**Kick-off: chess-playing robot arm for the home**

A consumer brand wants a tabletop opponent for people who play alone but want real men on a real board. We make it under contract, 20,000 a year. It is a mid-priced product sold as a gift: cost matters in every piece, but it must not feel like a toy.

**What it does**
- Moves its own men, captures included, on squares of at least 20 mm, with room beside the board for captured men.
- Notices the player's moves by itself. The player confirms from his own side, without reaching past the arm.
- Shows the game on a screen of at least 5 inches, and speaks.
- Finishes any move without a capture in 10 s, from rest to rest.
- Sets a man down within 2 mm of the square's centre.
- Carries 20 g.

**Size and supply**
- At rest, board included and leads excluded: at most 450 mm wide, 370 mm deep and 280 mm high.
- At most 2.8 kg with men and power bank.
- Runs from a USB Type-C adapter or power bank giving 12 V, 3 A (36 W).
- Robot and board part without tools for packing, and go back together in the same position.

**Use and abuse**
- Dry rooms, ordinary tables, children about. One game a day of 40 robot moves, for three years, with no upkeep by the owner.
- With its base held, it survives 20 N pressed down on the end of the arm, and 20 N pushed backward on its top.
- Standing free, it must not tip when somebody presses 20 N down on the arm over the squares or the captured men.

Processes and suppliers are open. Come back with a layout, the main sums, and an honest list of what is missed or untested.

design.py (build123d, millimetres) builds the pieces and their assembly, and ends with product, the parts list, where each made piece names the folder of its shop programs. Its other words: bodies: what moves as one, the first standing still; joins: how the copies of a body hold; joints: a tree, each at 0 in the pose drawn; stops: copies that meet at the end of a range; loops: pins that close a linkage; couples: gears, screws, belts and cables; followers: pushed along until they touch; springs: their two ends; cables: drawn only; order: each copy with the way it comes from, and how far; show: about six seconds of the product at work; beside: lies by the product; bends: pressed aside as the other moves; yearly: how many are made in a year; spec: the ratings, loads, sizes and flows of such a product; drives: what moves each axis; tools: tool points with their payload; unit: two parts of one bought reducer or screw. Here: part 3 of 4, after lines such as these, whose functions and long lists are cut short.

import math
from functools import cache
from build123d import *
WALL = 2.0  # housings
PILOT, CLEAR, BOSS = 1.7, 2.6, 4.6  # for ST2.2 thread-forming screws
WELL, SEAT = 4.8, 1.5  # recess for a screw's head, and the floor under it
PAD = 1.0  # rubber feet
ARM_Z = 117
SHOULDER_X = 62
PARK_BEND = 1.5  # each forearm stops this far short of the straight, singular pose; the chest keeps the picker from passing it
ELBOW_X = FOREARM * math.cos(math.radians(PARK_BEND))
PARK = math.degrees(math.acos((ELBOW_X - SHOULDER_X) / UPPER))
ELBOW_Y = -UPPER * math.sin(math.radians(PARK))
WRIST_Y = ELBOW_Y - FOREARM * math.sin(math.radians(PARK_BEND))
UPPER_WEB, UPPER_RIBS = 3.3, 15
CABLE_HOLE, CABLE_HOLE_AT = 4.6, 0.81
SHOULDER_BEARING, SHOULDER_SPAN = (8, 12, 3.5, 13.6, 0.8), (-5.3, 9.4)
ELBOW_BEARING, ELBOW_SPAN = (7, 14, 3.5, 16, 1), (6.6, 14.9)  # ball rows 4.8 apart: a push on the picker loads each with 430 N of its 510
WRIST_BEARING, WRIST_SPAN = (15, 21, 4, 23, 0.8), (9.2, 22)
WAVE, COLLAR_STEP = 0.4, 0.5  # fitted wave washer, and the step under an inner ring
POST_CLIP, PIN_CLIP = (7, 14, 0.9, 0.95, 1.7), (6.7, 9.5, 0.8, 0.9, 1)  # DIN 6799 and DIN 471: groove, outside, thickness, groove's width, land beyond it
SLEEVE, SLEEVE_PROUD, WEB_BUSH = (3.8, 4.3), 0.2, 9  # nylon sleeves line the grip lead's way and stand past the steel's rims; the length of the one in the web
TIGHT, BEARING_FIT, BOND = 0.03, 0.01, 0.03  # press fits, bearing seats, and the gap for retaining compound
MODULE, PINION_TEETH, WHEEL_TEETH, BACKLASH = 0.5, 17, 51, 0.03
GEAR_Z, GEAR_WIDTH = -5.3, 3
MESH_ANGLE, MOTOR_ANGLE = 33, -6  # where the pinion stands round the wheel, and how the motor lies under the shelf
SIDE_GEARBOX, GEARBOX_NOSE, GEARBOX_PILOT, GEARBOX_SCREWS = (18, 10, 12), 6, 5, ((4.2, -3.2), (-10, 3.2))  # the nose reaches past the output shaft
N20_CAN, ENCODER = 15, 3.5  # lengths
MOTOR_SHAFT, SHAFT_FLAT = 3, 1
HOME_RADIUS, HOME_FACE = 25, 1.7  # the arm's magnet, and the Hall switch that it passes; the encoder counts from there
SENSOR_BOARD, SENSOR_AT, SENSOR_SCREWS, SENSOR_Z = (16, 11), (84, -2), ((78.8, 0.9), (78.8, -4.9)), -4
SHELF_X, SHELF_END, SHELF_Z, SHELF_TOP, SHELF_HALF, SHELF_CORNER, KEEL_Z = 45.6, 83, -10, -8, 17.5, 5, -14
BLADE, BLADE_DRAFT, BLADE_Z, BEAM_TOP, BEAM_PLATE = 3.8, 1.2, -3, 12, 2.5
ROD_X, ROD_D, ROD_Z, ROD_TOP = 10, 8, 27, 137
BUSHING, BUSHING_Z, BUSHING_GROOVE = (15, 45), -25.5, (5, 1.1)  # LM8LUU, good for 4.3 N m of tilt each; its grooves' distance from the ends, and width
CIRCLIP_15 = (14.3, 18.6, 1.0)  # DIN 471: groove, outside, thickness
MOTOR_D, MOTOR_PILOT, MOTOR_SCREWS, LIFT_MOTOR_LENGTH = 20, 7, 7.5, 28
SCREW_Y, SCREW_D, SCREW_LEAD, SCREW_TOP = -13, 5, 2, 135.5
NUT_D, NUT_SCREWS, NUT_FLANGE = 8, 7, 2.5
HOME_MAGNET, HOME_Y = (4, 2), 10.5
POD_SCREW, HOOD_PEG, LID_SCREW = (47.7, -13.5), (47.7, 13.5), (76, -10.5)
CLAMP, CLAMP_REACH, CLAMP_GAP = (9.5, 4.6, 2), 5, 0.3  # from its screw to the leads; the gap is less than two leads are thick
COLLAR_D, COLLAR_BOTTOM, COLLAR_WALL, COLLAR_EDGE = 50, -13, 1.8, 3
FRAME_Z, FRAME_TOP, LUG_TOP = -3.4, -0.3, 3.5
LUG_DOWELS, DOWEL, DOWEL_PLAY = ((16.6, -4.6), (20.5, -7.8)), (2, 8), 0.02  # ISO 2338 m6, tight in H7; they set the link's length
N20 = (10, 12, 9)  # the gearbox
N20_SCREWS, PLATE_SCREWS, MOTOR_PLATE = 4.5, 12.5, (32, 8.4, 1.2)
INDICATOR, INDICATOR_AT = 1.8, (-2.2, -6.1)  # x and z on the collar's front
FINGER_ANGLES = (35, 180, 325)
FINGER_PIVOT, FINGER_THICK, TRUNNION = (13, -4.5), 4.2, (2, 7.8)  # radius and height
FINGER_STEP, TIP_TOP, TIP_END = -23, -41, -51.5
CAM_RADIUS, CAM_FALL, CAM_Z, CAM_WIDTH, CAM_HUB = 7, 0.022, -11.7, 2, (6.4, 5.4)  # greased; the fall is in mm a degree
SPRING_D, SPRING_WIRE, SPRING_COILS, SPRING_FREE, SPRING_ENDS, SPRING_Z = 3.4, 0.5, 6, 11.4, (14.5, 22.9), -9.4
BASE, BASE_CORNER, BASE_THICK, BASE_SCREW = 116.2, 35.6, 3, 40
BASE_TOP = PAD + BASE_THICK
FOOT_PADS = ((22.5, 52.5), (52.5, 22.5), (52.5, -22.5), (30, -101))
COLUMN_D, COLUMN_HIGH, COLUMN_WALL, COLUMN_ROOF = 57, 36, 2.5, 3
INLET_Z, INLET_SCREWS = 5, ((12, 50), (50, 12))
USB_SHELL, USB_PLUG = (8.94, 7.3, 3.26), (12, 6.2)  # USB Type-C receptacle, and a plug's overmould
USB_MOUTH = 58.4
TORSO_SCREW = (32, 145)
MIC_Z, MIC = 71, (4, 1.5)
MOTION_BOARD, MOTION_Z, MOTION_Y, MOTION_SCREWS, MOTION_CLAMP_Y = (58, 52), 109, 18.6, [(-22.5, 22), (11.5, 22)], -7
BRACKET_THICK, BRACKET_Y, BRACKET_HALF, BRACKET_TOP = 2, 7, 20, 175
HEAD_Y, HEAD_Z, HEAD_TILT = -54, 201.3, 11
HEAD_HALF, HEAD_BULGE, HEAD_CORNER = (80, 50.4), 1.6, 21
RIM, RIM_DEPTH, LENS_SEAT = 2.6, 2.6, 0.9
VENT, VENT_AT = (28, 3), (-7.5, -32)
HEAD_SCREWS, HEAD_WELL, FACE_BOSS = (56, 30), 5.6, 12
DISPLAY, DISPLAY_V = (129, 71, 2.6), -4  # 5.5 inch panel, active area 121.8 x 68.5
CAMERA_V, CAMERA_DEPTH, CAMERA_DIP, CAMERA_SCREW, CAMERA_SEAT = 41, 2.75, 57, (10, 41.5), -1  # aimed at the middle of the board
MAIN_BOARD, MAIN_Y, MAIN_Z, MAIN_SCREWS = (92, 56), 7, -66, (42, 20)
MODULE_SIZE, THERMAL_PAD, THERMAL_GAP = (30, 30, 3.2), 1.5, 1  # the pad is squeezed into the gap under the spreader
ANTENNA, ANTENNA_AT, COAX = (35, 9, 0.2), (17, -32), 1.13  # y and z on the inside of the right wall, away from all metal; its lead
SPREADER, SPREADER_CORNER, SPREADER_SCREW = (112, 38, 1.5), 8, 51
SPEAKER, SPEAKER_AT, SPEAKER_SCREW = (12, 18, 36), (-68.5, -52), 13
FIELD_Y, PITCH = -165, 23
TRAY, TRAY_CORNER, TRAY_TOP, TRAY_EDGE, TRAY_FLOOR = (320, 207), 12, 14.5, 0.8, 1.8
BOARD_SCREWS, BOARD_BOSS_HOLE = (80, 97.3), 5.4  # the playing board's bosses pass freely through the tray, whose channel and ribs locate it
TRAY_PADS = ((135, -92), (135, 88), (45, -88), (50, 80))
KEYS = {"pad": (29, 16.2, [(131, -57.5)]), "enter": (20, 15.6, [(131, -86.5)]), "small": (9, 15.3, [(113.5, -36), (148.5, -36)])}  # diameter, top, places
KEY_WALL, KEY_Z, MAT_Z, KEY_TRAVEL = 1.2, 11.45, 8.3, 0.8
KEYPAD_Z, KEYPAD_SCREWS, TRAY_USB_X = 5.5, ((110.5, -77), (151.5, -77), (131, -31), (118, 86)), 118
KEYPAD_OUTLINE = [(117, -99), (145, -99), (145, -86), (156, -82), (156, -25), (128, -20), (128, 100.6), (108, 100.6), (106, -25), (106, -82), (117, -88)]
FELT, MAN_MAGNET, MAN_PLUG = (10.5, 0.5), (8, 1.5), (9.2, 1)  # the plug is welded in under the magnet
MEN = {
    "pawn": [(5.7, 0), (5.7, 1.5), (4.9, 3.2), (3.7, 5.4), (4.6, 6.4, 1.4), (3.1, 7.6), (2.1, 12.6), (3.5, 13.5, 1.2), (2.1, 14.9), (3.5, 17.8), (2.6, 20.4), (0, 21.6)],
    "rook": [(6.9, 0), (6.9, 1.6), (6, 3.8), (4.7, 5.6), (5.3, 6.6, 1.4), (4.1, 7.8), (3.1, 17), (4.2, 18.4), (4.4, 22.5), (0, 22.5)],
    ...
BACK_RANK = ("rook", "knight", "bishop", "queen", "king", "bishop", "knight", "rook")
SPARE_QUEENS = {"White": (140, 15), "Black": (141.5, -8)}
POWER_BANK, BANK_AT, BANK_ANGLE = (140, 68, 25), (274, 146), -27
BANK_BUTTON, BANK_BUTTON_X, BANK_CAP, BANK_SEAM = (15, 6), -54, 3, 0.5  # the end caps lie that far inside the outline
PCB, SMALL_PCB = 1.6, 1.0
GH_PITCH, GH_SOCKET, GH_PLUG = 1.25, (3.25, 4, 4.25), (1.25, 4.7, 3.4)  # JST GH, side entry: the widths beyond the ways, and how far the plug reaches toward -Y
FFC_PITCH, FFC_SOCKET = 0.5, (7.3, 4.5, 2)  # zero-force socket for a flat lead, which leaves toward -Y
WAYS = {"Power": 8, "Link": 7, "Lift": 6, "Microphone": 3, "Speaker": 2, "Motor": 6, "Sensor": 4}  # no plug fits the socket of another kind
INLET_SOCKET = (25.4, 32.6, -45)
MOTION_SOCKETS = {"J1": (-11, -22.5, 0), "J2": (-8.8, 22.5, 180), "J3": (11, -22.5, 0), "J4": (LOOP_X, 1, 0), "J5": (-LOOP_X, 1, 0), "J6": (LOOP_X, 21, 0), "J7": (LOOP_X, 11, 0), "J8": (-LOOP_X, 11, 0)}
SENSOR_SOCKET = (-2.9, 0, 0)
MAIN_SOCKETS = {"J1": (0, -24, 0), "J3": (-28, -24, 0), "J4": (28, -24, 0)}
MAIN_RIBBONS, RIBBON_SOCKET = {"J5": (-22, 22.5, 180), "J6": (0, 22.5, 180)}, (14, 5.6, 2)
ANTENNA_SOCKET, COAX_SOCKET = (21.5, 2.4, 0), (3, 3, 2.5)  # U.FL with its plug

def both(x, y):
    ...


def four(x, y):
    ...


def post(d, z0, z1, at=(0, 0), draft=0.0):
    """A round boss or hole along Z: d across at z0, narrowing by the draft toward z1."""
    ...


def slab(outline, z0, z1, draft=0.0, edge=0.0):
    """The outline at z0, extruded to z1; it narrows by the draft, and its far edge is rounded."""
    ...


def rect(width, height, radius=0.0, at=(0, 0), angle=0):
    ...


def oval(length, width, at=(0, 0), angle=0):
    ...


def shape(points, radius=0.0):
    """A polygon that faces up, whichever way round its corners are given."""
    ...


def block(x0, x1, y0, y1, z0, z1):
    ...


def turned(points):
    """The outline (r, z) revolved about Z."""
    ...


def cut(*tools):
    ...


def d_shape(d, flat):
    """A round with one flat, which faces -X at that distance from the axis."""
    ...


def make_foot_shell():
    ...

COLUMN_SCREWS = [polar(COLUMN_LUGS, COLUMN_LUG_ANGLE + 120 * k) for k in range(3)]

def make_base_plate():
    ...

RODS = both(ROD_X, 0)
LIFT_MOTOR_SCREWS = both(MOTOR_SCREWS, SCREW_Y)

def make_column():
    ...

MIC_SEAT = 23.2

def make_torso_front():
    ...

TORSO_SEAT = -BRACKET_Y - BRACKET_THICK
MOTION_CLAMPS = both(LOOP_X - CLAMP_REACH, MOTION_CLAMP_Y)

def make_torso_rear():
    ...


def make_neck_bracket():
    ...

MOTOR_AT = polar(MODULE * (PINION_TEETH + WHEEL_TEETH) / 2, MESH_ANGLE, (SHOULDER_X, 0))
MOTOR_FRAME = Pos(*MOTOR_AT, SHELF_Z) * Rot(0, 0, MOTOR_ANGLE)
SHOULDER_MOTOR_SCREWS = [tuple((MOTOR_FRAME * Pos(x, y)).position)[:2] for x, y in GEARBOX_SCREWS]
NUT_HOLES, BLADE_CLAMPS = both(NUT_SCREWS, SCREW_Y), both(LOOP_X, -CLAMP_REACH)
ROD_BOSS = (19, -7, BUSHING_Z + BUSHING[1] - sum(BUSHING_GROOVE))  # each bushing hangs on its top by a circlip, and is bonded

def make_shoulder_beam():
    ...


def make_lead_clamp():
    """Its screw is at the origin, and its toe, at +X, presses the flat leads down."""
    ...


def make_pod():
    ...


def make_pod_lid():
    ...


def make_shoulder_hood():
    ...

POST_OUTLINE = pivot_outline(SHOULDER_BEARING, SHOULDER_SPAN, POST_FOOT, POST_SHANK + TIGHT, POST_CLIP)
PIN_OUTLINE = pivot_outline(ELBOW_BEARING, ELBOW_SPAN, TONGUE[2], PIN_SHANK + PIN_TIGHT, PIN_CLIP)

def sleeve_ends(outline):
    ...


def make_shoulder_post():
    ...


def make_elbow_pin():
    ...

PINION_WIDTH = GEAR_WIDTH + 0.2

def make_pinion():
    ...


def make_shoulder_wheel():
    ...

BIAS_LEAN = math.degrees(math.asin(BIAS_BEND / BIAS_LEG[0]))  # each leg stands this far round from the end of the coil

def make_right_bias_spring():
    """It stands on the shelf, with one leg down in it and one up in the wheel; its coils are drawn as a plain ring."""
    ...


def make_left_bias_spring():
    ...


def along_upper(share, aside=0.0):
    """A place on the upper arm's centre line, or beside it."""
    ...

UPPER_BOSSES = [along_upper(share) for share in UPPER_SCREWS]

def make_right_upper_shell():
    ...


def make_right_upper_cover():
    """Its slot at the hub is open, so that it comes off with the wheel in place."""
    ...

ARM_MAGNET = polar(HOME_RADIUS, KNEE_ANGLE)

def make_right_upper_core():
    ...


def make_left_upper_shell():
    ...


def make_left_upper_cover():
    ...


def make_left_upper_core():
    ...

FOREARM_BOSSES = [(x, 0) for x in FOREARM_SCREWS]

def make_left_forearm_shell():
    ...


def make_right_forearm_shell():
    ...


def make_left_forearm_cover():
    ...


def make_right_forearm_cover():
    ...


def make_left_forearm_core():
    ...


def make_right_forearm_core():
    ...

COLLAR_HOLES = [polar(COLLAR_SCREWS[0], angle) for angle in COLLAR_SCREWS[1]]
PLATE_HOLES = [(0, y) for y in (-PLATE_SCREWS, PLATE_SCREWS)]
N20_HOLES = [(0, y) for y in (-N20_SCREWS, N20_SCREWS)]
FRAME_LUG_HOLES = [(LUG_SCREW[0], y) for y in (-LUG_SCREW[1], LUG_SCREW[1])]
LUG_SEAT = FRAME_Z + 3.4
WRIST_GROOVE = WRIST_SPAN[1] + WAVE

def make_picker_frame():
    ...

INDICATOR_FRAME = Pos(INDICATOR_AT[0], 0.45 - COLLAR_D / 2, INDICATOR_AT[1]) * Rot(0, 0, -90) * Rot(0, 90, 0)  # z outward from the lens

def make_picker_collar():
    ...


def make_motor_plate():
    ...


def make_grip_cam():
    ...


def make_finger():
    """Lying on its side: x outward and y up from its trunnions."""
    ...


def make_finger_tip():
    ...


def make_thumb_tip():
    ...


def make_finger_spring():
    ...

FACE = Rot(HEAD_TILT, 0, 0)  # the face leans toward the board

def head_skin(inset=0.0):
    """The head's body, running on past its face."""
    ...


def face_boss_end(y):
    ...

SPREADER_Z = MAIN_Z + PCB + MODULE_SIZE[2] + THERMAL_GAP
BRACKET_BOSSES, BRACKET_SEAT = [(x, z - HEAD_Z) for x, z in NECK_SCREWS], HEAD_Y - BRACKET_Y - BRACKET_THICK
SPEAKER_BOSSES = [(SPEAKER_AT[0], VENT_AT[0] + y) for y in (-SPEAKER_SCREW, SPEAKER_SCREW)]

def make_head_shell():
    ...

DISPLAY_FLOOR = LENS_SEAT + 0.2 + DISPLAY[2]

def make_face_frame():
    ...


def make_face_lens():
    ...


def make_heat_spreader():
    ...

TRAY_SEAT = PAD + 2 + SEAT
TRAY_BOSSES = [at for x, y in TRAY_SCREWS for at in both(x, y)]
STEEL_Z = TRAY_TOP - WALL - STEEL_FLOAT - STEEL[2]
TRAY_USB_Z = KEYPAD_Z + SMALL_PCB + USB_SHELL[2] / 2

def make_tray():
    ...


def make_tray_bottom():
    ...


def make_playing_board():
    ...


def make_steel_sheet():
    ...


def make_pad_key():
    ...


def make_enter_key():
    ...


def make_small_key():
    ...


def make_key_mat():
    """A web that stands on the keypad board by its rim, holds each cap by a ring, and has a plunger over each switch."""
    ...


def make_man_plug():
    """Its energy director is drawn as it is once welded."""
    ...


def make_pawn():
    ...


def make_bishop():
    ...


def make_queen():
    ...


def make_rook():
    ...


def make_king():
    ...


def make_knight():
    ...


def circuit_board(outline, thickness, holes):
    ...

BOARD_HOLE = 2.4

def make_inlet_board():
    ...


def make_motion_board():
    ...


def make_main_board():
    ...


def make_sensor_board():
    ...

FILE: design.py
def make_keypad_board():
    return circuit_board(shape(KEYPAD_OUTLINE, 1), SMALL_PCB, [(at, BOARD_HOLE) for at in KEYPAD_SCREWS])


# ======================================================================== Bought parts

PAN_HEADS = {1.6: (3.2, 1.3), 2: (4, 1.6), 2.2: (4.2, 1.8), 4: (8, 3.1)}


def make_screw(d, length):
    """Pan head with a cross recess; 2.2 is the pointed, thread-forming kind."""
    (across, high), point = PAN_HEADS[d], (0.2, 1.76) if d == 2.2 else (0.38 * d, 0.12 * d)
    with BuildPart() as screw:
        revolve(Plane.XZ * shape([(0, -length), (point[0], -length), (d / 2, point[1] - length), (d / 2, 0), (across / 2, 0), (across / 2, high / 2), (0.32 * across, high), (0, high)]), Axis.Z)
        cut(*[slab(rect(across / 2, d / 5, angle=angle), high / 2, high) for angle in (0, 90)])
    return screw.part


def make_countersunk_screw():
    with BuildPart() as screw:
        revolve(Plane.XZ * shape([(0, -8), (1.2, -8), (1.5, -7.7), (1.5, -1.86), (3.36, 0), (0, 0)]), Axis.Z)
        with BuildSketch():
            RegularPolygon(1, 6, major_radius=False)
        extrude(amount=-1.2, mode=Mode.SUBTRACT)
    return screw.part


def make_ring(inner, outer, z0, z1):
    """Washers, discs, magnets, pins, inserts and bushings."""
    with BuildPart() as ring:
        add(post(outer, z0, z1))
        if inner:
            cut(post(inner, z0, z1))
    return ring.part


def race(bearing):
    """The inner ring's outside with its ball track, as (r, z)."""
    r, middle = bearing[0] / 2 + 0.18 * (bearing[1] - bearing[0]), bearing[2] / 2
    return [(r, 0.2), (r, middle - 0.5), (r - 0.3, middle - 0.2), (r - 0.3, middle + 0.2), (r, middle + 0.5), (r, bearing[2] - 0.2)]


def make_inner_ring(bearing):
    track = race(bearing)
    with BuildPart() as ring:
        revolve(Plane.XZ * shape([(bearing[0] / 2, 0), (track[0][0], 0), *track[1:-1], (track[0][0], bearing[2]), (bearing[0] / 2, bearing[2])]), Axis.Z)
    return ring.part


def make_outer_ring(bearing):
    """The flange is at z = 0; balls, cage and shields are one with the ring."""
    _, outer, width, flange, thick = bearing
    shield = outer / 2 - 0.6
    with BuildPart() as ring:
        revolve(Plane.XZ * shape([*race(bearing)[::-1], (shield, 0.2), (shield, 0), (flange / 2, 0), (flange / 2, thick), (outer / 2, thick), (outer / 2, width), (shield, width), (shield, width - 0.2)]), Axis.Z)
    return ring.part


def make_wave_washer(bearing):
    """A flat ring of the fitted height."""
    return make_ring(bearing[0] + 0.1, 0.4 * bearing[0] + 0.6 * bearing[1], 0, WAVE)


def make_clip(groove, outer, thick, mouth):
    """An open ring without its tabs or lugs."""
    with BuildPart() as clip:
        add(make_ring(groove, outer, 0, thick))
        cut(block(0, outer, -mouth / 2, mouth / 2, 0, thick))
    return clip.part


def make_guide_rod():
    with BuildPart() as rod:
        add(post(ROD_D, 0, ROD_TOP - ROD_Z))
        chamfer(rod.edges().filter_by(GeomType.CIRCLE), 0.7)
        cut(post(4, ROD_TOP - ROD_Z - 10, ROD_TOP - ROD_Z))
    return rod.part


def make_ball_bushing():
    (outer, length), (end, width) = BUSHING, BUSHING_GROOVE
    with BuildPart() as bushing:
        add(make_ring(ROD_D + 0.02, outer, 0, length))
        cut(*[make_ring(CIRCLIP_15[0], outer + 1, z, z + width) for z in (end, length - end - width)])
    return bushing.part


def make_dowel():
    with BuildPart() as dowel:
        add(post(DOWEL[0], 0, DOWEL[1]))
        chamfer(dowel.edges().filter_by(GeomType.CIRCLE), 0.2)
    return dowel.part


def make_lift_motor():
    """Its face is at z = 0, with two M2 holes."""
    length = LIFT_MOTOR_LENGTH
    with BuildPart() as motor:
        add([post(MOTOR_D, 0, 2 - length), post(MOTOR_D - 2, 2 - length, -length), post(MOTOR_PILOT, 0, 1.5)])
        cut(post(MOTOR_SHAFT + 0.04, -5, 1.5), *[post(2, -4, 0, at) for at in both(MOTOR_SCREWS, 0)])
    return motor.part


def make_lift_screw():
    with BuildPart() as screw:
        add([post(MOTOR_SHAFT, -5, 2), post(SCREW_D, 2, SCREW_TOP - BASE_TOP - COLUMN_HIGH + COLUMN_ROOF)])
    return screw.part


def make_lift_nut():
    with BuildPart() as nut:
        extrude(oval(2 * NUT_SCREWS + 5.6, 5.6), NUT_FLANGE)
        add(post(NUT_D, -7, NUT_FLANGE))
        cut(post(SCREW_D + 0.06, -7, NUT_FLANGE), *[post(2.3, 0, NUT_FLANGE, at) for at in both(NUT_SCREWS, 0)])
    return nut.part


def n20_can():
    """The flatted can of an N20 motor and its encoder, from z = 0 up."""
    with BuildPart() as can:
        with BuildSketch():
            Circle(N20[1] / 2)
            Rectangle(N20[0], N20[1] + 1, mode=Mode.INTERSECT)
        extrude(amount=N20_CAN)
        add(post(N20[0], N20_CAN, N20_CAN + ENCODER))
    return can.part


def make_grip_motor():
    """N20 size: gearbox, can and encoder, above its face at z = 0; the flat lead's socket is on the encoder's top."""
    with BuildPart() as motor:
        add([slab(rect(N20[0], N20[1], 1), 0, N20[2]), n20_can().translate((0, 0, N20[2])), post(4, 0, -0.7)])
        cut(post(MOTOR_SHAFT + 0.04, -0.7, 5), *[post(1.6, 0, 2.6, at) for at in N20_HOLES])
    return motor.part


MOTOR_SOCKET = (GEARBOX_NOSE - SIDE_GEARBOX[0] - N20_CAN - 0.5, -6.2, -5.5)  # the mouth for the flat lead


def make_shoulder_motor():
    """An N20 with a right-angle gearbox: the output rises from its side at z = 0, and the can lies toward -X."""
    (length, width, height), (x, y, z) = SIDE_GEARBOX, MOTOR_SOCKET
    with BuildPart() as motor:
        add(slab(rect(length, width, 0.6, (GEARBOX_NOSE - length / 2, 0)), -height, 0))
        add(n20_can().moved(Plane((GEARBOX_NOSE - length, 0, -height / 2), x_dir=(0, 1, 0), z_dir=(-1, 0, 0)).location))
        add([post(GEARBOX_PILOT - 0.05, 0, 1.5), block(x - 2.8, x + 2.8, y - 1, -width / 2 + 1, z - 4, z)])
        cut(post(MOTOR_SHAFT + 0.04, -5, 1.5), *[post(2.2, -height, 0, at) for at in GEARBOX_SCREWS])
    return motor.part


def make_motor_shaft(inside, shoulder, end):
    """An output shaft, flatted from its shoulder to its end."""
    with BuildPart() as shaft:
        add([post(MOTOR_SHAFT, inside, shoulder), slab(d_shape(MOTOR_SHAFT, SHAFT_FLAT), shoulder, end)])
    return shaft.part


def make_box(size):
    with BuildPart() as part:
        Box(*size, align=(Align.CENTER, Align.CENTER, Align.MIN))
    return part.part


def make_socket(kind):
    """JST GH; the lead leaves toward -Y. The plug is drawn as one with its socket."""
    row = GH_PITCH * WAYS[kind]
    with BuildPart() as socket:
        add(slab(rect(row + GH_SOCKET[0], GH_SOCKET[1], 0, (0, -0.4)), 0, GH_SOCKET[2]))
        add(block(-(row + GH_PLUG[0]) / 2, (row + GH_PLUG[0]) / 2, -GH_PLUG[1], 0, 0.4, 0.4 + GH_PLUG[2]))
    return socket.part


def make_flat_socket(kind):
    return make_box((FFC_PITCH * WAYS[kind] + FFC_SOCKET[0], *FFC_SOCKET[1:]))


def make_indicator():
    with BuildPart() as led:
        add([post(INDICATOR, 0, -COLLAR_WALL - 0.1), block(-1.1, 1.1, -1.6, 1.6, -COLLAR_WALL - 1.6, -COLLAR_WALL - 0.1)])
        fillet(led.edges().sort_by(Axis.Z)[-1], 0.4)
    return led.part


def make_camera():
    """Module in its angled holder, in the head's coordinates less the height of its screws."""
    tip = FACE * Pos(0, CAMERA_V, -CAMERA_DEPTH)
    aim = Pos(0, -CAMERA_SCREW[1], -CAMERA_SEAT) * tip * Rot(CAMERA_DIP, 0, 0)
    with BuildPart() as camera:
        add([post(4, 0, -1.8).moved(aim), block(-3, 3, -3, 3, -4.8, -1.8).moved(aim), block(-3.5, 3.5, 0.5, 3, 0, 4), slab(rect(25, 6, 2), 0, -1)])
        cut(*[post(2.4, -1, 0, at) for at in both(CAMERA_SCREW[0], 0)])
    return camera.part

def make_speaker():
    with BuildPart() as speaker:
        add([slab(rect(*SPEAKER[:2], 2), 0, SPEAKER[2]), slab(oval(2 * SPEAKER_SCREW + 6, 6, angle=90), 0, SEAT)])
        cut(*[post(CLEAR, 0, SEAT, (0, y)) for y in (-SPEAKER_SCREW, SPEAKER_SCREW)])
        cut(Solid.extrude(Plane((-SPEAKER[0] / 2, 0, SPEAKER[2] / 2 + 1), x_dir=(0, 0, 1), z_dir=(1, 0, 0)) * oval(28, 12), (0.8, 0, 0)))
    return speaker.part


def make_antenna():
    """A flexible strip, as it lies on the head's wall."""
    (length, width, thick), (y, z) = ANTENNA, ANTENNA_AT
    with BuildPart() as antenna:
        add(block(0, HEAD_HALF[0], y - width / 2, y + width / 2, z - length / 2, z + length / 2))
        add(head_skin(WALL), mode=Mode.INTERSECT)
        cut(head_skin(WALL + thick))
    return antenna.part


def usb_bar(width, height, y0, y1):
    return Solid.extrude(Plane((0, y0, 0), x_dir=(1, 0, 0), z_dir=(0, 1, 0)) * rect(width, height, 0.45 * height), (0, y1 - y0, 0))


def usb_mouth():
    return usb_bar(8.34, 2.56, -6.2, 0).cut(usb_bar(6.69, 0.7, -6.2, -1.7))


def make_usb_socket():
    """USB Type-C receptacle, with its 8.34 x 2.56 mouth at the origin, open toward +Y."""
    with BuildPart() as socket:
        add(usb_bar(USB_SHELL[0], USB_SHELL[2], -USB_SHELL[1], 0))
        cut(usb_mouth())
    return socket.part


def make_usb_plug():
    with BuildPart() as plug:
        add([usb_bar(8.25, 2.4, -6.2, 0.4), usb_bar(*USB_PLUG, 0.4, 18), Solid.make_cone(2.6, 2.1, 5, Plane((0, 18, 0), z_dir=(0, 1, 0)))])
        cut(usb_bar(6.69 - TIGHT, 0.7 - TIGHT, -6.2, -1.5))  # its contacts spring onto the tongue
    return plug.part


def make_power_bank():
    length, width, height = POWER_BANK
    with BuildPart() as bank:
        with BuildSketch(Plane.YZ):
            with Locations((0, height / 2)):
                RectangleRounded(width, height, 10)
        extrude(amount=length / 2, both=True)
        fillet(bank.edges().group_by(Axis.X)[0] + bank.edges().group_by(Axis.X)[-1], 2.5)
        cut(usb_mouth().moved(BANK_PORT))
        for way in (-1, 1):  # the seams of its end caps
            with BuildSketch(Plane((way * length / 2, 0, height / 2), x_dir=(0, 1, 0), z_dir=(-way, 0, 0))):
                RectangleRounded(width - 2 * BANK_CAP, height - 2 * BANK_CAP, 10 - BANK_CAP)
                offset(amount=-BANK_SEAM, mode=Mode.SUBTRACT)
            extrude(amount=BANK_SEAM, mode=Mode.SUBTRACT)
        with BuildSketch(Plane((BANK_BUTTON_X, -width / 2, height / 2), x_dir=(1, 0, 0), z_dir=(0, 1, 0))):  # the gap round its button
            SlotOverall(*BANK_BUTTON)
            offset(amount=-BANK_SEAM, mode=Mode.SUBTRACT)
        extrude(amount=2 * BANK_SEAM, mode=Mode.SUBTRACT)
    return bank.part


BANK_PORT = Pos(-POWER_BANK[0] / 2, -12, POWER_BANK[2] / 2) * Rot(0, 0, 90)


# ======================================================================== Assembly

DOWN = Rot(180, 0, 0)  # a screw that is driven upward
UPRIGHT = Rot(90, 0, 0)  # y up, z toward the player
BEAM = Pos(0, 0, ARM_Z)
PODS = [BEAM, BEAM * Rot(0, 0, 180)]  # right, left
SHOULDERS = [Pos(SHOULDER_X, 0, ARM_Z) * Rot(0, 0, -PARK), Pos(-SHOULDER_X, 0, ARM_Z) * Rot(0, 0, 180 + PARK)]
ELBOWS = [Pos(ELBOW_X, ELBOW_Y, ARM_Z) * Rot(0, 0, 180 + PARK_BEND), Pos(-ELBOW_X, ELBOW_Y, ARM_Z) * Rot(0, 0, -PARK_BEND)]
PICKER = Pos(0, WRIST_Y, ARM_Z) * Rot(0, 0, PARK_BEND)
SHOULDER_CLIPS = [BEAM * Pos(way * SHOULDER_X, 0, SHOULDER_SPAN[1] + WAVE) * Rot(0, 0, 90 - way * 30) for way in (1, -1)]
FINGERS = [PICKER * Rot(0, 0, angle) for angle in FINGER_ANGLES]
HEAD = Pos(0, HEAD_Y, HEAD_Z) * UPRIGHT
FIELD = Pos(0, FIELD_Y, 0)
COLUMN = Pos(0, 0, BASE_TOP)
LIFT_MOTOR = COLUMN * Pos(0, SCREW_Y, COLUMN_HIGH - COLUMN_ROOF)
INLET = Pos(0, 0, INLET_Z)
MOTION = UPRIGHT * Pos(0, MOTION_Z, -MOTION_Y)
MAIN = HEAD * Pos(0, MAIN_Y, MAIN_Z)
SENSORS = [pod * Pos(*SENSOR_AT, SENSOR_Z) * Rot(0, 180, 0) for pod in PODS]
BANK = Pos(*BANK_AT) * Rot(0, 0, BANK_ANGLE)
USB_PORTS = [INLET * Rot(0, 0, angle) * Pos(0, USB_MOUTH, SMALL_PCB + USB_SHELL[2] / 2) for angle in (0, -90)] + [FIELD * Pos(TRAY_USB_X, TRAY[1] / 2 - WALL - 0.3, TRAY_USB_Z)]
PINION_TURNS = [MESH_ANGLE + 180 + 180 / PINION_TEETH + (MESH_ANGLE + way * PARK) * WHEEL_TEETH / PINION_TEETH for way in (1, -1)]
PINION_Z = GEAR_Z + GEAR_WIDTH - PINION_WIDTH
PINIONS = [pod * Pos(*MOTOR_AT, PINION_Z) * Rot(0, 0, turn) for pod, turn in zip(PODS, PINION_TURNS)]
BIAS_SPRINGS = [pod * Pos(SHOULDER_X, 0, SHELF_TOP) * Rot(0, 0, way * BIAS_LEAN) for pod, way in zip(PODS, (1, -1))]
BUSHING_CLIPS = [BEAM * Pos(x, y, ROD_BOSS[2]) * Rot(0, 0, 90) for x, y in RODS]


def on(place, points, z=0.0, turn=Location()):
    return [place * Pos(x, y, z) * turn for x, y in points]


def on_board(place, socket, thickness=PCB):
    x, y, angle = socket
    return place * Pos(x, y, thickness) * Rot(0, 0, angle)


INLET_J3 = on_board(INLET, INLET_SOCKET, SMALL_PCB)
MOTION_J, MAIN_J = ({name: on_board(place, at) for name, at in sockets.items()} for place, sockets in ((MOTION, MOTION_SOCKETS), (MAIN, MAIN_SOCKETS | MAIN_RIBBONS)))
MAIN_J2 = on_board(MAIN, ANTENNA_SOCKET)
SENSOR_J1 = [on_board(place, SENSOR_SOCKET, SMALL_PCB) for place in SENSORS]
LEAD_CLAMPS = [MOTION * Pos(x, y, PCB) * Rot(0, 0, 180 * (x < 0)) for x, y in MOTION_CLAMPS] + on(BEAM, BLADE_CLAMPS, BEAM_TOP, Rot(0, 0, 90))


def pair(places, span):
    """Two bearings on each pivot, flanges outward."""
    return [place * spot for place in places for spot in (Pos(0, 0, span[0]), Pos(0, 0, span[1]) * DOWN)]


def square(file, rank):
    return ((file - 3.5) * PITCH, FIELD_Y + (rank - 4.5) * PITCH)


def men(colour, kind):
    """Where the men of one colour and kind stand at the start of a game."""
    rank = {("White", True): 2, ("White", False): 1, ("Black", True): 7, ("Black", False): 8}[colour, kind == "pawn"]
    files = [file for file, name in enumerate(BACK_RANK) if kind in (name, "pawn")]
    places = [Pos(*square(file, rank), TRAY_TOP + FELT[1]) * Rot(0, 0, 180 * (colour == "White" and kind == "knight" and file < 4)) for file in files]
    return places + [FIELD * Pos(*SPARE_QUEENS[colour], TRAY_TOP + FELT[1])] * (kind == "queen")


KINDS = [(colour, kind) for colour in ("White", "Black") for kind in MEN]
ALL_MEN = [place for colour, kind in KINDS for place in men(colour, kind)]

if __name__ == "__main__":
    tapping = {length: make_screw(2.2, length) for length in (6.5, 9.5, 16)}
    m2 = {length: make_screw(2, length) for length in (4, 5, 6, 8, 16)}
    pawn, rook, knight, bishop, queen, king = make_pawn(), make_rook(), make_knight(), make_bishop(), make_queen(), make_king()
    rubber_foot = turned([(0, -PAD), (4.2, -PAD), (5, 0), (0, 0)])
    upper_bosses = on(SHOULDERS[0], UPPER_BOSSES, UPPER_WEB - SEAT, DOWN) + on(SHOULDERS[1], [(x, -y) for x, y in UPPER_BOSSES], UPPER_WEB - SEAT, DOWN)

    def at_each(places, piece):
        return [place * piece for place in places]

    assembly = Compound(children=[
        Pos(0, 0, PAD) * make_base_plate(),  # Base plate-1
        *at_each(on(Pos(), [at for x, y in FOOT_PADS for at in both(x, y)], PAD), rubber_foot),  # Foot pad
        COLUMN * make_column(),  # Column-1
        *at_each(on(Pos(), COLUMN_SCREWS, PAD, DOWN), make_countersunk_screw()),  # Column screw
        LIFT_MOTOR * make_lift_motor(),  # Lift motor-1
        LIFT_MOTOR * make_lift_screw(),  # Lift screw-1
        *at_each(on(COLUMN, LIFT_MOTOR_SCREWS, COLUMN_HIGH), m2[6]),  # Lift motor screw
        *at_each(on(Pos(), RODS, ROD_Z), make_guide_rod()),  # Guide rod
        make_foot_shell(),  # Foot shell-1
        *at_each(on(Pos(), four(BASE_SCREW, BASE_SCREW), BASE_TOP, DOWN), make_ring(3, 4, -4, 0)),  # Insert
        *at_each(on(Pos(), four(BASE_SCREW, BASE_SCREW), PAD, DOWN), make_countersunk_screw()),  # Base screw
        INLET * make_inlet_board(),  # Inlet board-1
        *at_each(on(INLET, INLET_SCREWS, 0, DOWN), tapping[6.5]),  # Inlet screw
        *at_each(USB_PORTS, make_usb_socket()),  # USB socket
        *at_each([INLET_J3, MOTION_J["J1"]], make_socket("Power")),  # Power socket
        *at_each([MOTION_J["J2"], MAIN_J["J1"]], make_socket("Link")),  # Link socket
        MOTION_J["J3"] * make_socket("Lift"),  # Socket-1
        MAIN_J["J3"] * make_socket("Speaker"),  # Speaker socket-1
        MAIN_J["J4"] * make_socket("Microphone"),  # Microphone socket-1
        *at_each([MOTION_J[name] for name in ("J4", "J5", "J6")], make_flat_socket("Motor")),  # Motor socket
        *at_each([*SENSOR_J1, MOTION_J["J7"], MOTION_J["J8"]], make_flat_socket("Sensor")),  # Sensor socket
        # Torso
        UPRIGHT * make_torso_front(),  # Torso front-1
        UPRIGHT * make_torso_rear(),  # Torso rear-1
        *at_each(on(UPRIGHT, both(*TORSO_SCREW), TORSO_SEAT - SEAT, DOWN), tapping[9.5]),  # Torso screw
        UPRIGHT * Pos(0, MIC_Z, MIC_SEAT - MIC[1]) * make_ring(0, MIC[0], 0, MIC[1]),  # Microphone-1
        MOTION * make_motion_board(),  # Motion board-1
        *at_each(on(MOTION, MOTION_SCREWS, PCB), tapping[6.5]),  # Motion board screw
        *at_each(LEAD_CLAMPS, make_lead_clamp()),  # Lead clamp
        *at_each(on(MOTION, MOTION_CLAMPS, PCB + CLAMP[2]), tapping[9.5]),  # Board clamp screw
        *at_each(on(BEAM, BLADE_CLAMPS, BEAM_TOP + CLAMP[2]), m2[6]),  # Beam clamp screw
        Pos(0, 0, ROD_TOP) * make_neck_bracket(),  # Neck bracket-1
        *at_each(on(Pos(), RODS, ROD_TOP + BRACKET_THICK), make_screw(4, 8)),  # Rod screw
        # Shoulder beam
        BEAM * make_shoulder_beam(),  # Shoulder beam-1
        *at_each(on(BEAM, RODS, BUSHING_Z), make_ball_bushing()),  # Ball bushing
        *at_each(BUSHING_CLIPS, make_clip(*CIRCLIP_15, 2)),  # Bushing clip
        BEAM * Pos(0, SCREW_Y, BEAM_TOP) * make_lift_nut(),  # Lift nut-1
        *at_each(on(BEAM, NUT_HOLES, BEAM_TOP + NUT_FLANGE), m2[6]),  # Nut screw
        BEAM * Pos(0, HOME_Y, BEAM_TOP - HOME_MAGNET[1]) * make_ring(0, HOME_MAGNET[0], 0, HOME_MAGNET[1]),  # Home magnet-1
        *at_each([pod * Pos(SHOULDER_X, 0) for pod in PODS], make_shoulder_post()),  # Shoulder post
        PODS[0] * Pos(SHOULDER_X, 0) * make_ring(*SLEEVE, *sleeve_ends(POST_OUTLINE)),  # Cable bush-1
        *at_each([pod * MOTOR_FRAME for pod in PODS], make_shoulder_motor()),  # Shoulder motor
        *at_each(PINIONS, make_motor_shaft(SHELF_Z - 5 - PINION_Z, 0, PINION_WIDTH)),  # Shoulder motor shaft
        *at_each([place for pod in PODS for place in on(pod, SHOULDER_MOTOR_SCREWS, SHELF_Z - SIDE_GEARBOX[2], DOWN)], m2[16]),  # Shoulder motor screw
        *at_each(PINIONS, make_pinion()),  # Pinion
        BIAS_SPRINGS[0] * make_right_bias_spring(),  # Right bias spring-1
        BIAS_SPRINGS[1] * make_left_bias_spring(),  # Left bias spring-1
        *at_each(SENSORS, make_sensor_board()),  # Sensor board
        *at_each([place for pod in PODS for place in on(pod, SENSOR_SCREWS, SENSOR_Z)], m2[5]),  # Sensor screw
        *at_each(PODS, make_pod()),  # Pod
        *at_each(PODS, make_pod_lid()),  # Pod lid
        *at_each(PODS, make_shoulder_hood()),  # Shoulder hood
        *at_each([pod * Pos(*POD_SCREW, SHELF_Z - SEAT) * DOWN for pod in PODS], tapping[16]),  # Pod screw
        *at_each([pod * Pos(*LID_SCREW, SHELF_Z - SEAT) * DOWN for pod in PODS], tapping[9.5]),  # Lid screw
        *at_each(pair(SHOULDERS, SHOULDER_SPAN), make_inner_ring(SHOULDER_BEARING)),  # Shoulder inner ring
        *at_each(pair(SHOULDERS, SHOULDER_SPAN), make_outer_ring(SHOULDER_BEARING)),  # Shoulder outer ring
        *at_each([place * Pos(0, 0, SHOULDER_SPAN[1]) for place in SHOULDERS], make_wave_washer(SHOULDER_BEARING)),  # Shoulder washer
        *at_each(SHOULDER_CLIPS, make_clip(*POST_CLIP[:3], 5.9)),  # Shoulder clip
        # Upper arms
        SHOULDERS[0] * make_right_upper_core(),  # Right upper core-1
        SHOULDERS[1] * make_left_upper_core(),  # Left upper core-1
        SHOULDERS[0] * make_right_upper_shell(),  # Right upper shell-1
        SHOULDERS[1] * make_left_upper_shell(),  # Left upper shell-1
        SHOULDERS[0] * make_right_upper_cover(),  # Right upper cover-1
        SHOULDERS[1] * make_left_upper_cover(),  # Left upper cover-1
        *at_each(upper_bosses, tapping[9.5]),  # Upper arm screw
        *at_each([place * Pos(0, 0, GEAR_Z) for place in SHOULDERS], make_shoulder_wheel()),  # Shoulder wheel
        *at_each([place * Pos(ARM_MAGNET[0], way * ARM_MAGNET[1], HOME_FACE) for place, way in zip(SHOULDERS, (1, -1))], make_ring(0, HOME_MAGNET[0], 0, HOME_MAGNET[1])),  # Arm magnet
        *at_each(ELBOWS, make_elbow_pin()),  # Elbow pin
        SHOULDERS[0] * Pos(*along_upper(CABLE_HOLE_AT), UPPER_WEB) * make_ring(*SLEEVE, 0, WEB_BUSH),  # Web bush-1
        ELBOWS[0] * make_ring(*SLEEVE, *sleeve_ends(PIN_OUTLINE)),  # Pin bush-1
        *at_each(pair(ELBOWS, ELBOW_SPAN), make_inner_ring(ELBOW_BEARING)),  # Elbow inner ring
        *at_each(pair(ELBOWS, ELBOW_SPAN), make_outer_ring(ELBOW_BEARING)),  # Elbow outer ring
        *at_each([place * Pos(0, 0, ELBOW_SPAN[1]) for place in ELBOWS], make_wave_washer(ELBOW_BEARING)),  # Elbow washer
        *at_each([place * Pos(0, 0, ELBOW_SPAN[1] + WAVE) for place in ELBOWS], make_clip(*PIN_CLIP[:3], 1.2)),  # Elbow clip
        # Forearms
        ELBOWS[0] * make_right_forearm_core(),  # Right forearm core-1
        ELBOWS[1] * make_left_forearm_core(),  # Left forearm core-1
        ELBOWS[0] * make_right_forearm_shell(),  # Right forearm shell-1
        ELBOWS[1] * make_left_forearm_shell(),  # Left forearm shell-1
        ELBOWS[0] * make_right_forearm_cover(),  # Right forearm cover-1
        ELBOWS[1] * make_left_forearm_cover(),  # Left forearm cover-1
        *at_each([place for elbow in ELBOWS for place in on(elbow, FOREARM_BOSSES, UPPER_WEB - SEAT, DOWN)], tapping[9.5]),  # Forearm screw
        *at_each(pair([PICKER], WRIST_SPAN), make_inner_ring(WRIST_BEARING)),  # Wrist inner ring
        *at_each(pair([PICKER], WRIST_SPAN), make_outer_ring(WRIST_BEARING)),  # Wrist outer ring
        PICKER * Pos(0, 0, WRIST_SPAN[1]) * make_wave_washer(WRIST_BEARING),  # Wrist washer-1
        PICKER * Pos(0, 0, WRIST_GROOVE) * make_clip(*CIRCLIP_15, 2),  # Wrist clip-1
        # Picker
        PICKER * make_picker_frame(),  # Picker frame-1
        *at_each(on(PICKER, FRAME_LUG_HOLES, LUG_SEAT, DOWN), m2[8]),  # Lug screw
        *at_each(on(PICKER, LUG_DOWELS, LUG_TOP - DOWEL[1] / 2), make_dowel()),  # Lug dowel
        PICKER * Pos(0, 0, FRAME_Z) * make_grip_motor(),  # Grip motor-1
        PICKER * Pos(0, 0, FRAME_Z) * make_motor_shaft(5, CAM_Z + CAM_HUB[1] - FRAME_Z, CAM_Z - FRAME_Z),  # Grip shaft-1
        PICKER * Pos(0, 0, FRAME_Z - MOTOR_PLATE[2]) * make_motor_plate(),  # Motor plate-1
        *at_each(on(PICKER, N20_HOLES, FRAME_Z - MOTOR_PLATE[2], DOWN), make_screw(1.6, 3)),  # Grip motor screw
        *at_each(on(PICKER, PLATE_HOLES, FRAME_Z - MOTOR_PLATE[2], DOWN), m2[4]),  # Motor plate screw
        PICKER * Pos(0, 0, CAM_Z) * make_grip_cam(),  # Grip cam-1
        PICKER * make_picker_collar(),  # Picker collar-1
        PICKER * INDICATOR_FRAME * make_indicator(),  # Indicator-1
        *at_each(on(PICKER, COLLAR_HOLES, FRAME_Z - SEAT, DOWN), m2[4]),  # Collar screw
        *at_each([place * Pos(FINGER_PIVOT[0], 0, FINGER_PIVOT[1]) * UPRIGHT for place in FINGERS], make_finger()),  # Finger
        *at_each([place * Pos(0, 0, TIP_TOP) for place in FINGERS[::2]], make_finger_tip()),  # Finger tip
        FINGERS[1] * Pos(0, 0, TIP_TOP) * make_thumb_tip(),  # Thumb tip-1
        *at_each([place * Pos(SPRING_ENDS[0], 0, SPRING_Z) * Rot(0, 90, 0) for place in FINGERS], make_finger_spring()),  # Finger spring
        # Head
        HEAD * make_head_shell(),  # Head shell-1
        *at_each(on(HEAD, BRACKET_BOSSES, BRACKET_SEAT + BRACKET_THICK), tapping[6.5]),  # Neck screw
        MAIN * make_main_board(),  # Main board-1
        *at_each(on(MAIN, four(*MAIN_SCREWS), PCB), tapping[6.5]),  # Main board screw
        *at_each([MAIN_J[name] for name in MAIN_RIBBONS], make_box(RIBBON_SOCKET)),  # Ribbon socket
        MAIN_J2 * make_box(COAX_SOCKET),  # Antenna socket-1
        HEAD * make_antenna(),  # Antenna-1
        MAIN * Pos(0, 0, PCB) * make_box(MODULE_SIZE),  # Processor module-1
        MAIN * Pos(0, 0, PCB + MODULE_SIZE[2]) * make_box((26, 26, THERMAL_PAD)),  # Thermal pad-1
        HEAD * Pos(0, MAIN_Y, SPREADER_Z) * make_heat_spreader(),  # Heat spreader-1
        *at_each(on(HEAD, both(SPREADER_SCREW, MAIN_Y), SPREADER_Z + SPREADER[2]), tapping[6.5]),  # Spreader screw
        HEAD * Pos(SPEAKER_AT[0], VENT_AT[0], SPEAKER_AT[1]) * make_speaker(),  # Speaker-1
        *at_each(on(HEAD, SPEAKER_BOSSES, SPEAKER_AT[1] + SEAT), tapping[6.5]),  # Speaker screw
        HEAD * make_face_frame(),  # Face frame-1
        HEAD * FACE * Pos(0, DISPLAY_V, -DISPLAY_FLOOR) * make_box(DISPLAY),  # Display-1
        HEAD * FACE * Pos(0, 0, -LENS_SEAT) * make_face_lens(),  # Face lens-1
        HEAD * Pos(0, CAMERA_SCREW[1], CAMERA_SEAT) * make_camera(),  # Camera-1
        *at_each(on(HEAD, both(*CAMERA_SCREW), CAMERA_SEAT - 1, DOWN), tapping[6.5]),  # Camera screw
        *at_each([HEAD * Pos(x, y, face_boss_end(y) - SEAT) * DOWN for x, y in four(*HEAD_SCREWS)], tapping[6.5]),  # Head screw
        # Tray
        FIELD * make_tray(),  # Tray-1
        FIELD * make_tray_bottom(),  # Tray bottom-1
        *at_each(on(FIELD, TRAY_BOSSES + four(*BOARD_SCREWS), TRAY_SEAT - SEAT, DOWN), tapping[6.5]),  # Tray screw
        *at_each(on(FIELD, [at for x, y in TRAY_PADS for at in both(x, y)], PAD), rubber_foot),  # Tray pad
        FIELD * Pos(0, 0, KEYPAD_Z) * make_keypad_board(),  # Keypad board-1
        *at_each(on(FIELD, KEYPAD_SCREWS, KEYPAD_Z, DOWN), tapping[6.5]),  # Keypad screw
        FIELD * make_key_mat(),  # Key mat-1
        *at_each(on(FIELD, KEYS["pad"][2], KEY_Z), make_pad_key()),  # Pad key
        *at_each(on(FIELD, KEYS["enter"][2], KEY_Z), make_enter_key()),  # Enter key
        *at_each(on(FIELD, KEYS["small"][2], KEY_Z), make_small_key()),  # Small key
        FIELD * make_playing_board(),  # Playing board-1
        FIELD * Pos(0, 0, STEEL_Z) * make_steel_sheet(),  # Steel sheet-1
        # Men
        *at_each(men("White", "pawn"), pawn),  # White pawn
        *at_each(men("White", "rook"), rook),  # White rook
        *at_each(men("White", "knight"), knight),  # White knight
        *at_each(men("White", "bishop"), bishop),  # White bishop
        *at_each(men("White", "queen"), queen),  # White queen
        *at_each(men("White", "king"), king),  # White king
        *at_each(men("Black", "pawn"), pawn),  # Black pawn
        *at_each(men("Black", "rook"), rook),  # Black rook
        *at_each(men("Black", "knight"), knight),  # Black knight
        *at_each(men("Black", "bishop"), bishop),  # Black bishop
        *at_each(men("Black", "queen"), queen),  # Black queen
        *at_each(men("Black", "king"), king),  # Black king
        *at_each([place * Pos(0, 0, MAN_PLUG[1]) for place in ALL_MEN], make_ring(0, MAN_MAGNET[0], 0, MAN_MAGNET[1])),  # Man magnet
        *at_each(ALL_MEN, make_man_plug()),  # Man plug
        *at_each(ALL_MEN, make_ring(0, FELT[0], -FELT[1], 0)),  # Felt
        # Supply and leads
        BANK * make_power_bank(),  # Power bank-1
        *at_each([USB_PORTS[0], BANK * BANK_PORT], make_usb_plug()),  # Supply plug
        *at_each(USB_PORTS[1:], make_usb_plug()),  # Tray plug
    ])


# ======================================================================== Product

WHITE, BLACK, GREY, CREAM, BROWN = "#e4e2dc plastic", "#17181b plastic", "#55575c plastic", "#e3d19a plastic", "#3d2114 plastic"


def made(name, material, finish, folder=None):
    return {name: {"folder": folder or name.lower().replace(" ", "_"), "material": material, "finish": finish}}


def bought(name, what, **more):
    return {name: {"bought": what, **more}}


def tapped(d, pitch, points, z0, z1):
    return [{"male": False, "d": d, "pitch": pitch, "from": [x, y, z0], "to": [x, y, z1]} for x, y in points]


def names(piece, *numbers):
    """Copies of a piece: names("Pod", 2) is the first two, names("Pod", 2, 4) the second to the fourth."""
    first, last = numbers if len(numbers) == 2 else (1, numbers[0])
    return [f"{piece}-{k}" for k in range(first, last + 1)]


def bearing_pair(pivot, what, grams):
    return bought(f"{pivot} inner ring", what, material="steel", finish="steel", grams=0.35 * grams) | bought(f"{pivot} outer ring", what, material="steel", finish="steel", grams=0.65 * grams)


LIFT_UNIT = "lead screw gear motor 20 mm, 12 V 4 W, 4:1, with Hall encoder, Tr5x2 screw and flanged nut"
SHOULDER_UNIT = "right-angle gear motor N20, 12 V 1 W, 380:1, 0.12 N m, with Hall encoder and a socket for a flat lead"
GRIP_UNIT = "gear motor N20, 12 V 1 W, 380:1, 0.12 N m, with Hall encoder and a socket for a flat lead"
ABS_WHITE = ["Torso front", "Torso rear", "Pod", "Pod lid", "Shoulder hood", "Head shell", "Face frame", "Tray", "Tray bottom", "Playing board", "Pad key", "Enter key", "Small key", "Lead clamp", "Man plug",
             *[f"{side} {link} {part}" for side in ("Right", "Left") for link in ("upper", "forearm") for part in ("shell", "cover")]]
DIE_CAST = ["Column", "Shoulder beam", *[f"{side} {link} core" for side in ("Right", "Left") for link in ("upper", "forearm")]]
SCREWS = {  # the machine screws come with a locking patch on their threads
    "TAPPING 2.2x6.5": ["Inlet", "Motion board", "Neck", "Main board", "Spreader", "Speaker", "Camera", "Head", "Tray", "Keypad"],
    "TAPPING 2.2x9.5": ["Torso", "Upper arm", "Forearm", "Lid", "Board clamp"],
    "TAPPING 2.2x16": ["Pod"],
    "ISO7045 M1.6x3": ["Grip motor"],
    "ISO7045 M2x4": ["Motor plate", "Collar"],
    "ISO7045 M2x5": ["Sensor"],
    "ISO7045 M2x6": ["Lift motor", "Nut", "Beam clamp"],
    "ISO7045 M2x8": ["Lug"],
    "ISO7045 M2x16": ["Shoulder motor"],
    "ISO7045 M4x8": ["Rod"],
    "ISO10642 M3x8": ["Base", "Column"],
}
PIECES = [
    *[made(name, "ABS", WHITE) for name in ABS_WHITE],
    *[made(name, "aluminium A380", "aluminium") for name in DIE_CAST],
    *[made(f"{name} board", "FR4", "green plastic") for name in ("Inlet", "Motion", "Main", "Sensor", "Keypad")],
    *[made(f"{colour} {kind}", "ABS", CREAM if colour == "White" else BROWN, kind) for colour, kind in KINDS],
    made("Foot shell", "ABS", BLACK),
    made("Picker collar", "ABS", BLACK),
    made("Picker frame", "aluminium A380", "black paint"),
    made("Face lens", "PC", "#050608 plastic"),
    made("Base plate", "steel DC01", "zinc steel"),
    made("Neck bracket", "galvanised steel DX51D", "zinc steel"),
    made("Steel sheet", "galvanised steel DX51D", "zinc steel"),
    made("Motor plate", "galvanised steel DX51D", "zinc steel"),
    made("Heat spreader", "aluminium 5052-H32", "black anodised aluminium"),
    made("Shoulder post", "stainless steel 303", "stainless steel"),
    made("Elbow pin", "stainless steel 303", "stainless steel"),
    made("Pinion", "stainless steel 303", "stainless steel"),
    made("Shoulder wheel", "brass C360", "brass"),
    made("Grip cam", "alloy steel 42CrMo4", "steel"),
    made("Finger", "PA6-GF30", GREY),
    *[made(f"{name} tip", "silicone", "#45474b rubber") for name in ("Finger", "Thumb")],
    made("Key mat", "silicone", "white rubber"),
    *[made(f"{name} spring", "spring steel", "steel") for name in ("Finger", "Right bias", "Left bias")],

    *[bought(f"{name} screw", size) for size, uses in SCREWS.items() for name in uses],
    bought("Foot pad", "FOOT 10x1"),
    bought("Tray pad", "FOOT 10x1"),
    bought("Insert", "INSERT M3x4"),
    *[bought(f"{name} magnet", "MAGNET 4x2") for name in ("Home", "Arm")],
    bought("Man magnet", "MAGNET 8x1.5"),
    bought("Lug dowel", "ISO2338 2x8"),
    bought("Shoulder clip", "DIN6799 7"),
    *[bought(f"{name} clip", f"circlip DIN 471 {size}", material="spring steel", finish="blackened steel", flexible=True) for name, size in (("Elbow", "7x0.8"), ("Wrist", "15x1"), ("Bushing", "15x1"))],
    *[bought(f"{pivot} washer", f"wave washer for a {d} mm bearing, 0.4 fitted, 0.9 free", material="spring steel", finish="steel") for pivot, d in (("Shoulder", 8), ("Elbow", 7), ("Wrist", 15))],
    bearing_pair("Shoulder", "flanged ball bearing MF128ZZ 8x12x3.5", 1.1),
    bearing_pair("Elbow", "flanged ball bearing F687 7x14x3.5", 2.4),
    bearing_pair("Wrist", "flanged ball bearing F6702ZZ 15x21x4", 3.6),
    bought("Guide rod", "hardened ground shaft 8 h6 x 110, one end tapped M4", material="steel", finish="chrome", threads=tapped(4, 0.7, [(0, 0)], ROD_TOP - ROD_Z, ROD_TOP - ROD_Z - 10)),
    *[bought(f"{name} bush", f"nylon sleeving 3.8 x 0.25, {length} long", material="plastic", finish="white plastic") for name, length in (("Cable", 28), ("Web", 9), ("Pin", 15.6))],
    bought("Ball bushing", "long linear ball bearing LM8LUU 8x15x45", material="steel", finish="steel", grams=28),
    bought("Lift motor", LIFT_UNIT, material="steel", finish="steel", grams=38, threads=tapped(2, 0.4, both(MOTOR_SCREWS, 0), 0, -4)),
    bought("Lift screw", LIFT_UNIT, material="stainless steel", finish="stainless steel", grams=13),
    bought("Lift nut", LIFT_UNIT, material="brass", finish="brass", grams=4),
    bought("Shoulder motor", SHOULDER_UNIT, material="steel", finish="steel", grams=17),
    bought("Shoulder motor shaft", SHOULDER_UNIT, material="steel", finish="steel", grams=0.65),
    bought("Grip motor", GRIP_UNIT, material="steel", finish="steel", grams=11, threads=tapped(1.6, 0.35, N20_HOLES, 0, 2.6)),
    bought("Grip shaft", GRIP_UNIT, material="steel", finish="steel", grams=0.7),
    bought("Display", "LCD module 5.5 inch 1280 x 720, MIPI, 5 V 1.2 W", material="glass", finish="black plastic", grams=48),
    bought("Camera", "camera module with a 110 degree lens in an angled holder, MIPI, 3.3 V 0.3 W", material="plastic", finish="black plastic", grams=2),
    bought("Speaker", "box speaker 4 ohm 3 W", material="plastic", finish="black plastic", grams=14),
    bought("Microphone", "electret microphone 4 x 1.5", material="aluminium", finish="black plastic", grams=0.2),
    bought("Processor module", "system on module 30 x 30, quad core, with Wi-Fi, 5 V 4 W", material="steel", finish="nickel", grams=7),
    bought("Thermal pad", "self-adhesive acrylic thermal pad 26 x 26 x 1.5", material="rubber", finish="grey rubber"),
    bought("Antenna", "self-adhesive flexible Wi-Fi antenna 35 x 9, 2.4 and 5 GHz, with a 100 mm coaxial lead", material="plastic", finish="black plastic", grams=0.5),
    bought("Antenna socket", "U.FL socket, 50 ohm, with the plug of the antenna's lead", material="brass", finish="gold", grams=0.1),
    bought("Indicator", "amber LED 1.8 mm with series resistor, 3.3 V 5 mA", material="plastic", finish="#e0a020 plastic"),
    *[bought(name, f"JST GH {WAYS[kind]}-way socket with its latched plug, 1 A a pin", material="plastic", finish="#e8e2cf plastic", grams=0.3)
      for name, kind in (("Socket", "Lift"), *[(f"{kind} socket", kind) for kind in ("Power", "Link", "Speaker", "Microphone")])],
    *[bought(f"{kind} socket", f"FFC socket 0.5 mm, {WAYS[kind]}-way, 0.5 A a pin", material="plastic", finish="#e8e2cf plastic", grams=0.1) for kind in ("Motor", "Sensor")],
    bought("Ribbon socket", "FPC socket 0.5 mm, 20-way", material="plastic", finish="#e8e2cf plastic", grams=0.2),
    bought("USB socket", "USB Type-C receptacle, 20 V 3 A", material="stainless steel", finish="stainless steel", grams=0.8),
    bought("Supply plug", "USB Type-C plug of the supply lead, 3 A", material="plastic", finish="white plastic", grams=3),
    bought("Tray plug", "USB Type-C plug of the tray's lead", material="plastic", finish="black plastic", grams=3),
    bought("Power bank", "USB power bank 20 Ah with its own protection, 12 V 3 A output", material="plastic", finish="#e6e6f0 plastic", grams=350),
    bought("Felt", "self-adhesive felt dot 10.5 x 0.5", material="felt", finish="dark green felt"),
]

MAN_COPIES = [copy for colour, kind in KINDS for copy in names(f"{colour} {kind}", len(men(colour, kind)))]
PLAYED = MAN_COPIES.index("Black pawn-5") + 1
SIDES = ((1, "Right"), (2, "Left"))


def two(piece, k):
    """The two copies of a piece on the right (1) or the left (2)."""
    return names(piece, 2 * k - 1, 2 * k)


TIPS = ["Finger tip-1", "Thumb tip-1", "Finger tip-2"]
KEY_CAPS = dict(zip(["Pad key-1", "Enter key-1", *names("Small key", 2)], [at for _, _, places in KEYS.values() for at in places]))
BODIES = {
    "frame": ["Base plate-1"],
    "lift screw": ["Lift screw-1"],
    "beam": ["Shoulder beam-1", "Lift nut-1", "Home magnet-1", "Cable bush-1", "Right bias spring-1", "Left bias spring-1", *names("Lead clamp", 3, 4),
             *[copy for piece in ("Shoulder motor screw", "Sensor screw", "Shoulder inner ring") for copy in names(piece, 4)],
             *[copy for piece in ("Ball bushing", "Bushing clip", "Nut screw", "Beam clamp screw", "Shoulder post", "Shoulder motor", "Sensor board", "Sensor socket",
                                  "Pod", "Pod lid", "Pod screw", "Lid screw", "Shoulder hood", "Shoulder washer", "Shoulder clip") for copy in names(piece, 2)]],
    "pawn": [MAN_COPIES[PLAYED - 1], *[f"{part}-{PLAYED}" for part in ("Man magnet", "Man plug", "Felt")]],
    **{cap.lower(): [cap] for cap in KEY_CAPS},
    "grip cam": ["Grip cam-1", "Grip shaft-1"],
    **{f"finger {k}": [f"Finger-{k}", tip] for k, tip in enumerate(TIPS, 1)},
}
for k, side in SIDES:
    BODIES[f"{side.lower()} pinion"] = [f"Pinion-{k}", f"Shoulder motor shaft-{k}"]
    BODIES[f"{side.lower()} upper arm"] = [*[f"{side} upper {part}-1" for part in ("core", "shell", "cover")], *names("Upper arm screw", 3 * k - 2, 3 * k), *two("Shoulder outer ring", k), *two("Elbow inner ring", k),
                                           *[f"{piece}-{k}" for piece in ("Shoulder wheel", "Arm magnet", "Elbow pin", "Elbow washer", "Elbow clip")]]
    BODIES[f"{side.lower()} forearm"] = [*[f"{side} forearm {part}-1" for part in ("core", "shell", "cover")], *names("Forearm screw", 3 * k - 2, 3 * k), *two("Elbow outer ring", k)]
BODIES["right upper arm"] += ["Web bush-1", "Pin bush-1"]
BODIES["left forearm"] += names("Wrist outer ring", 2)
BODIES["right forearm"] += ["Picker frame-1", "Picker collar-1", "Indicator-1", "Grip motor-1", "Motor plate-1", "Wrist washer-1", "Wrist clip-1", *names("Collar screw", 3), *names("Finger spring", 3),
                            *[copy for piece in ("Wrist inner ring", "Lug screw", "Lug dowel", "Grip motor screw", "Motor plate screw") for copy in names(piece, 2)]]


def each(copies, other, how):
    return [[copy, other, how] for copy in copies]


ON_INLET = [*names("USB socket", 2), "Power socket-1"]
ON_MOTION = ["Power socket-2", "Link socket-1", "Socket-1", *names("Motor socket", 3), *names("Sensor socket", 3, 4)]
ON_MAIN = ["Link socket-2", "Speaker socket-1", "Microphone socket-1", *names("Ribbon socket", 2), "Antenna socket-1", "Processor module-1"]
JOINS = [
    *each(names("Foot pad", 8), "Base plate-1", "glue"), *each(names("Guide rod", 2), "Column-1", "press"),
    *each(names("Insert", 4), "Foot shell-1", "press"),  # knurled, and melted in by a hot tip
    *each(ON_INLET, "Inlet board-1", "solder"), *each(ON_MOTION, "Motion board-1", "solder"), *each(ON_MAIN, "Main board-1", "solder"),
    ["Thermal pad-1", "Processor module-1", "glue"], ["Antenna-1", "Head shell-1", "glue"], ["USB socket-3", "Keypad board-1", "solder"],
    ["Microphone-1", "Torso front-1", "glue"], ["Home magnet-1", "Shoulder beam-1", "glue"], ["Cable bush-1", "Shoulder post-1", "glue"],
    ["Web bush-1", "Right upper core-1", "glue"], ["Pin bush-1", "Elbow pin-1", "glue"], *each(names("Ball bushing", 2), "Shoulder beam-1", "glue"), *each(names("Shoulder post", 2), "Shoulder beam-1", "press"),
    *each(names("Wrist outer ring", 2), "Left forearm core-1", "press"), ["Wrist clip-1", "Picker frame-1", "snap"], ["Indicator-1", "Picker collar-1", "glue"], ["Grip cam-1", "Grip shaft-1", "glue"],
    *[[tip, f"Finger-{k}", "snap"] for k, tip in enumerate(TIPS, 1)], *each(names("Lug dowel", 2), "Right forearm core-1", "press"),
    *each(["Display-1", "Face lens-1"], "Face frame-1", "glue"), *each(names("Tray pad", 8), "Tray bottom-1", "glue"),
    ["Steel sheet-1", "Tray-1", "rests"],
    ["Tray-1", "Base plate-1", "rests"],  # it stands on its own pads; its two pins locate it, and its ledges are hooked under the toes
    *[join for k, man in enumerate(MAN_COPIES, 1) for join in ([f"Man magnet-{k}", man, "glue"], [f"Man plug-{k}", man, "weld"], [f"Felt-{k}", man, "glue"])],
    # On the playing board each man is also drawn down by his magnet, with 0.3 N through felt and board
    *[[f"Felt-{k}", "Tray-1" if man.endswith("queen-2") else "Playing board-1", "rests"] for k, man in enumerate(MAN_COPIES, 1) if k != PLAYED],
    # The plugs are held by their sprung contacts and latches, and pull out by hand
    ["Supply plug-1", "USB socket-1", "press"], ["Supply plug-2", "Power bank-1", "press"], ["Tray plug-1", "USB socket-2", "press"], ["Tray plug-2", "USB socket-3", "press"],
]
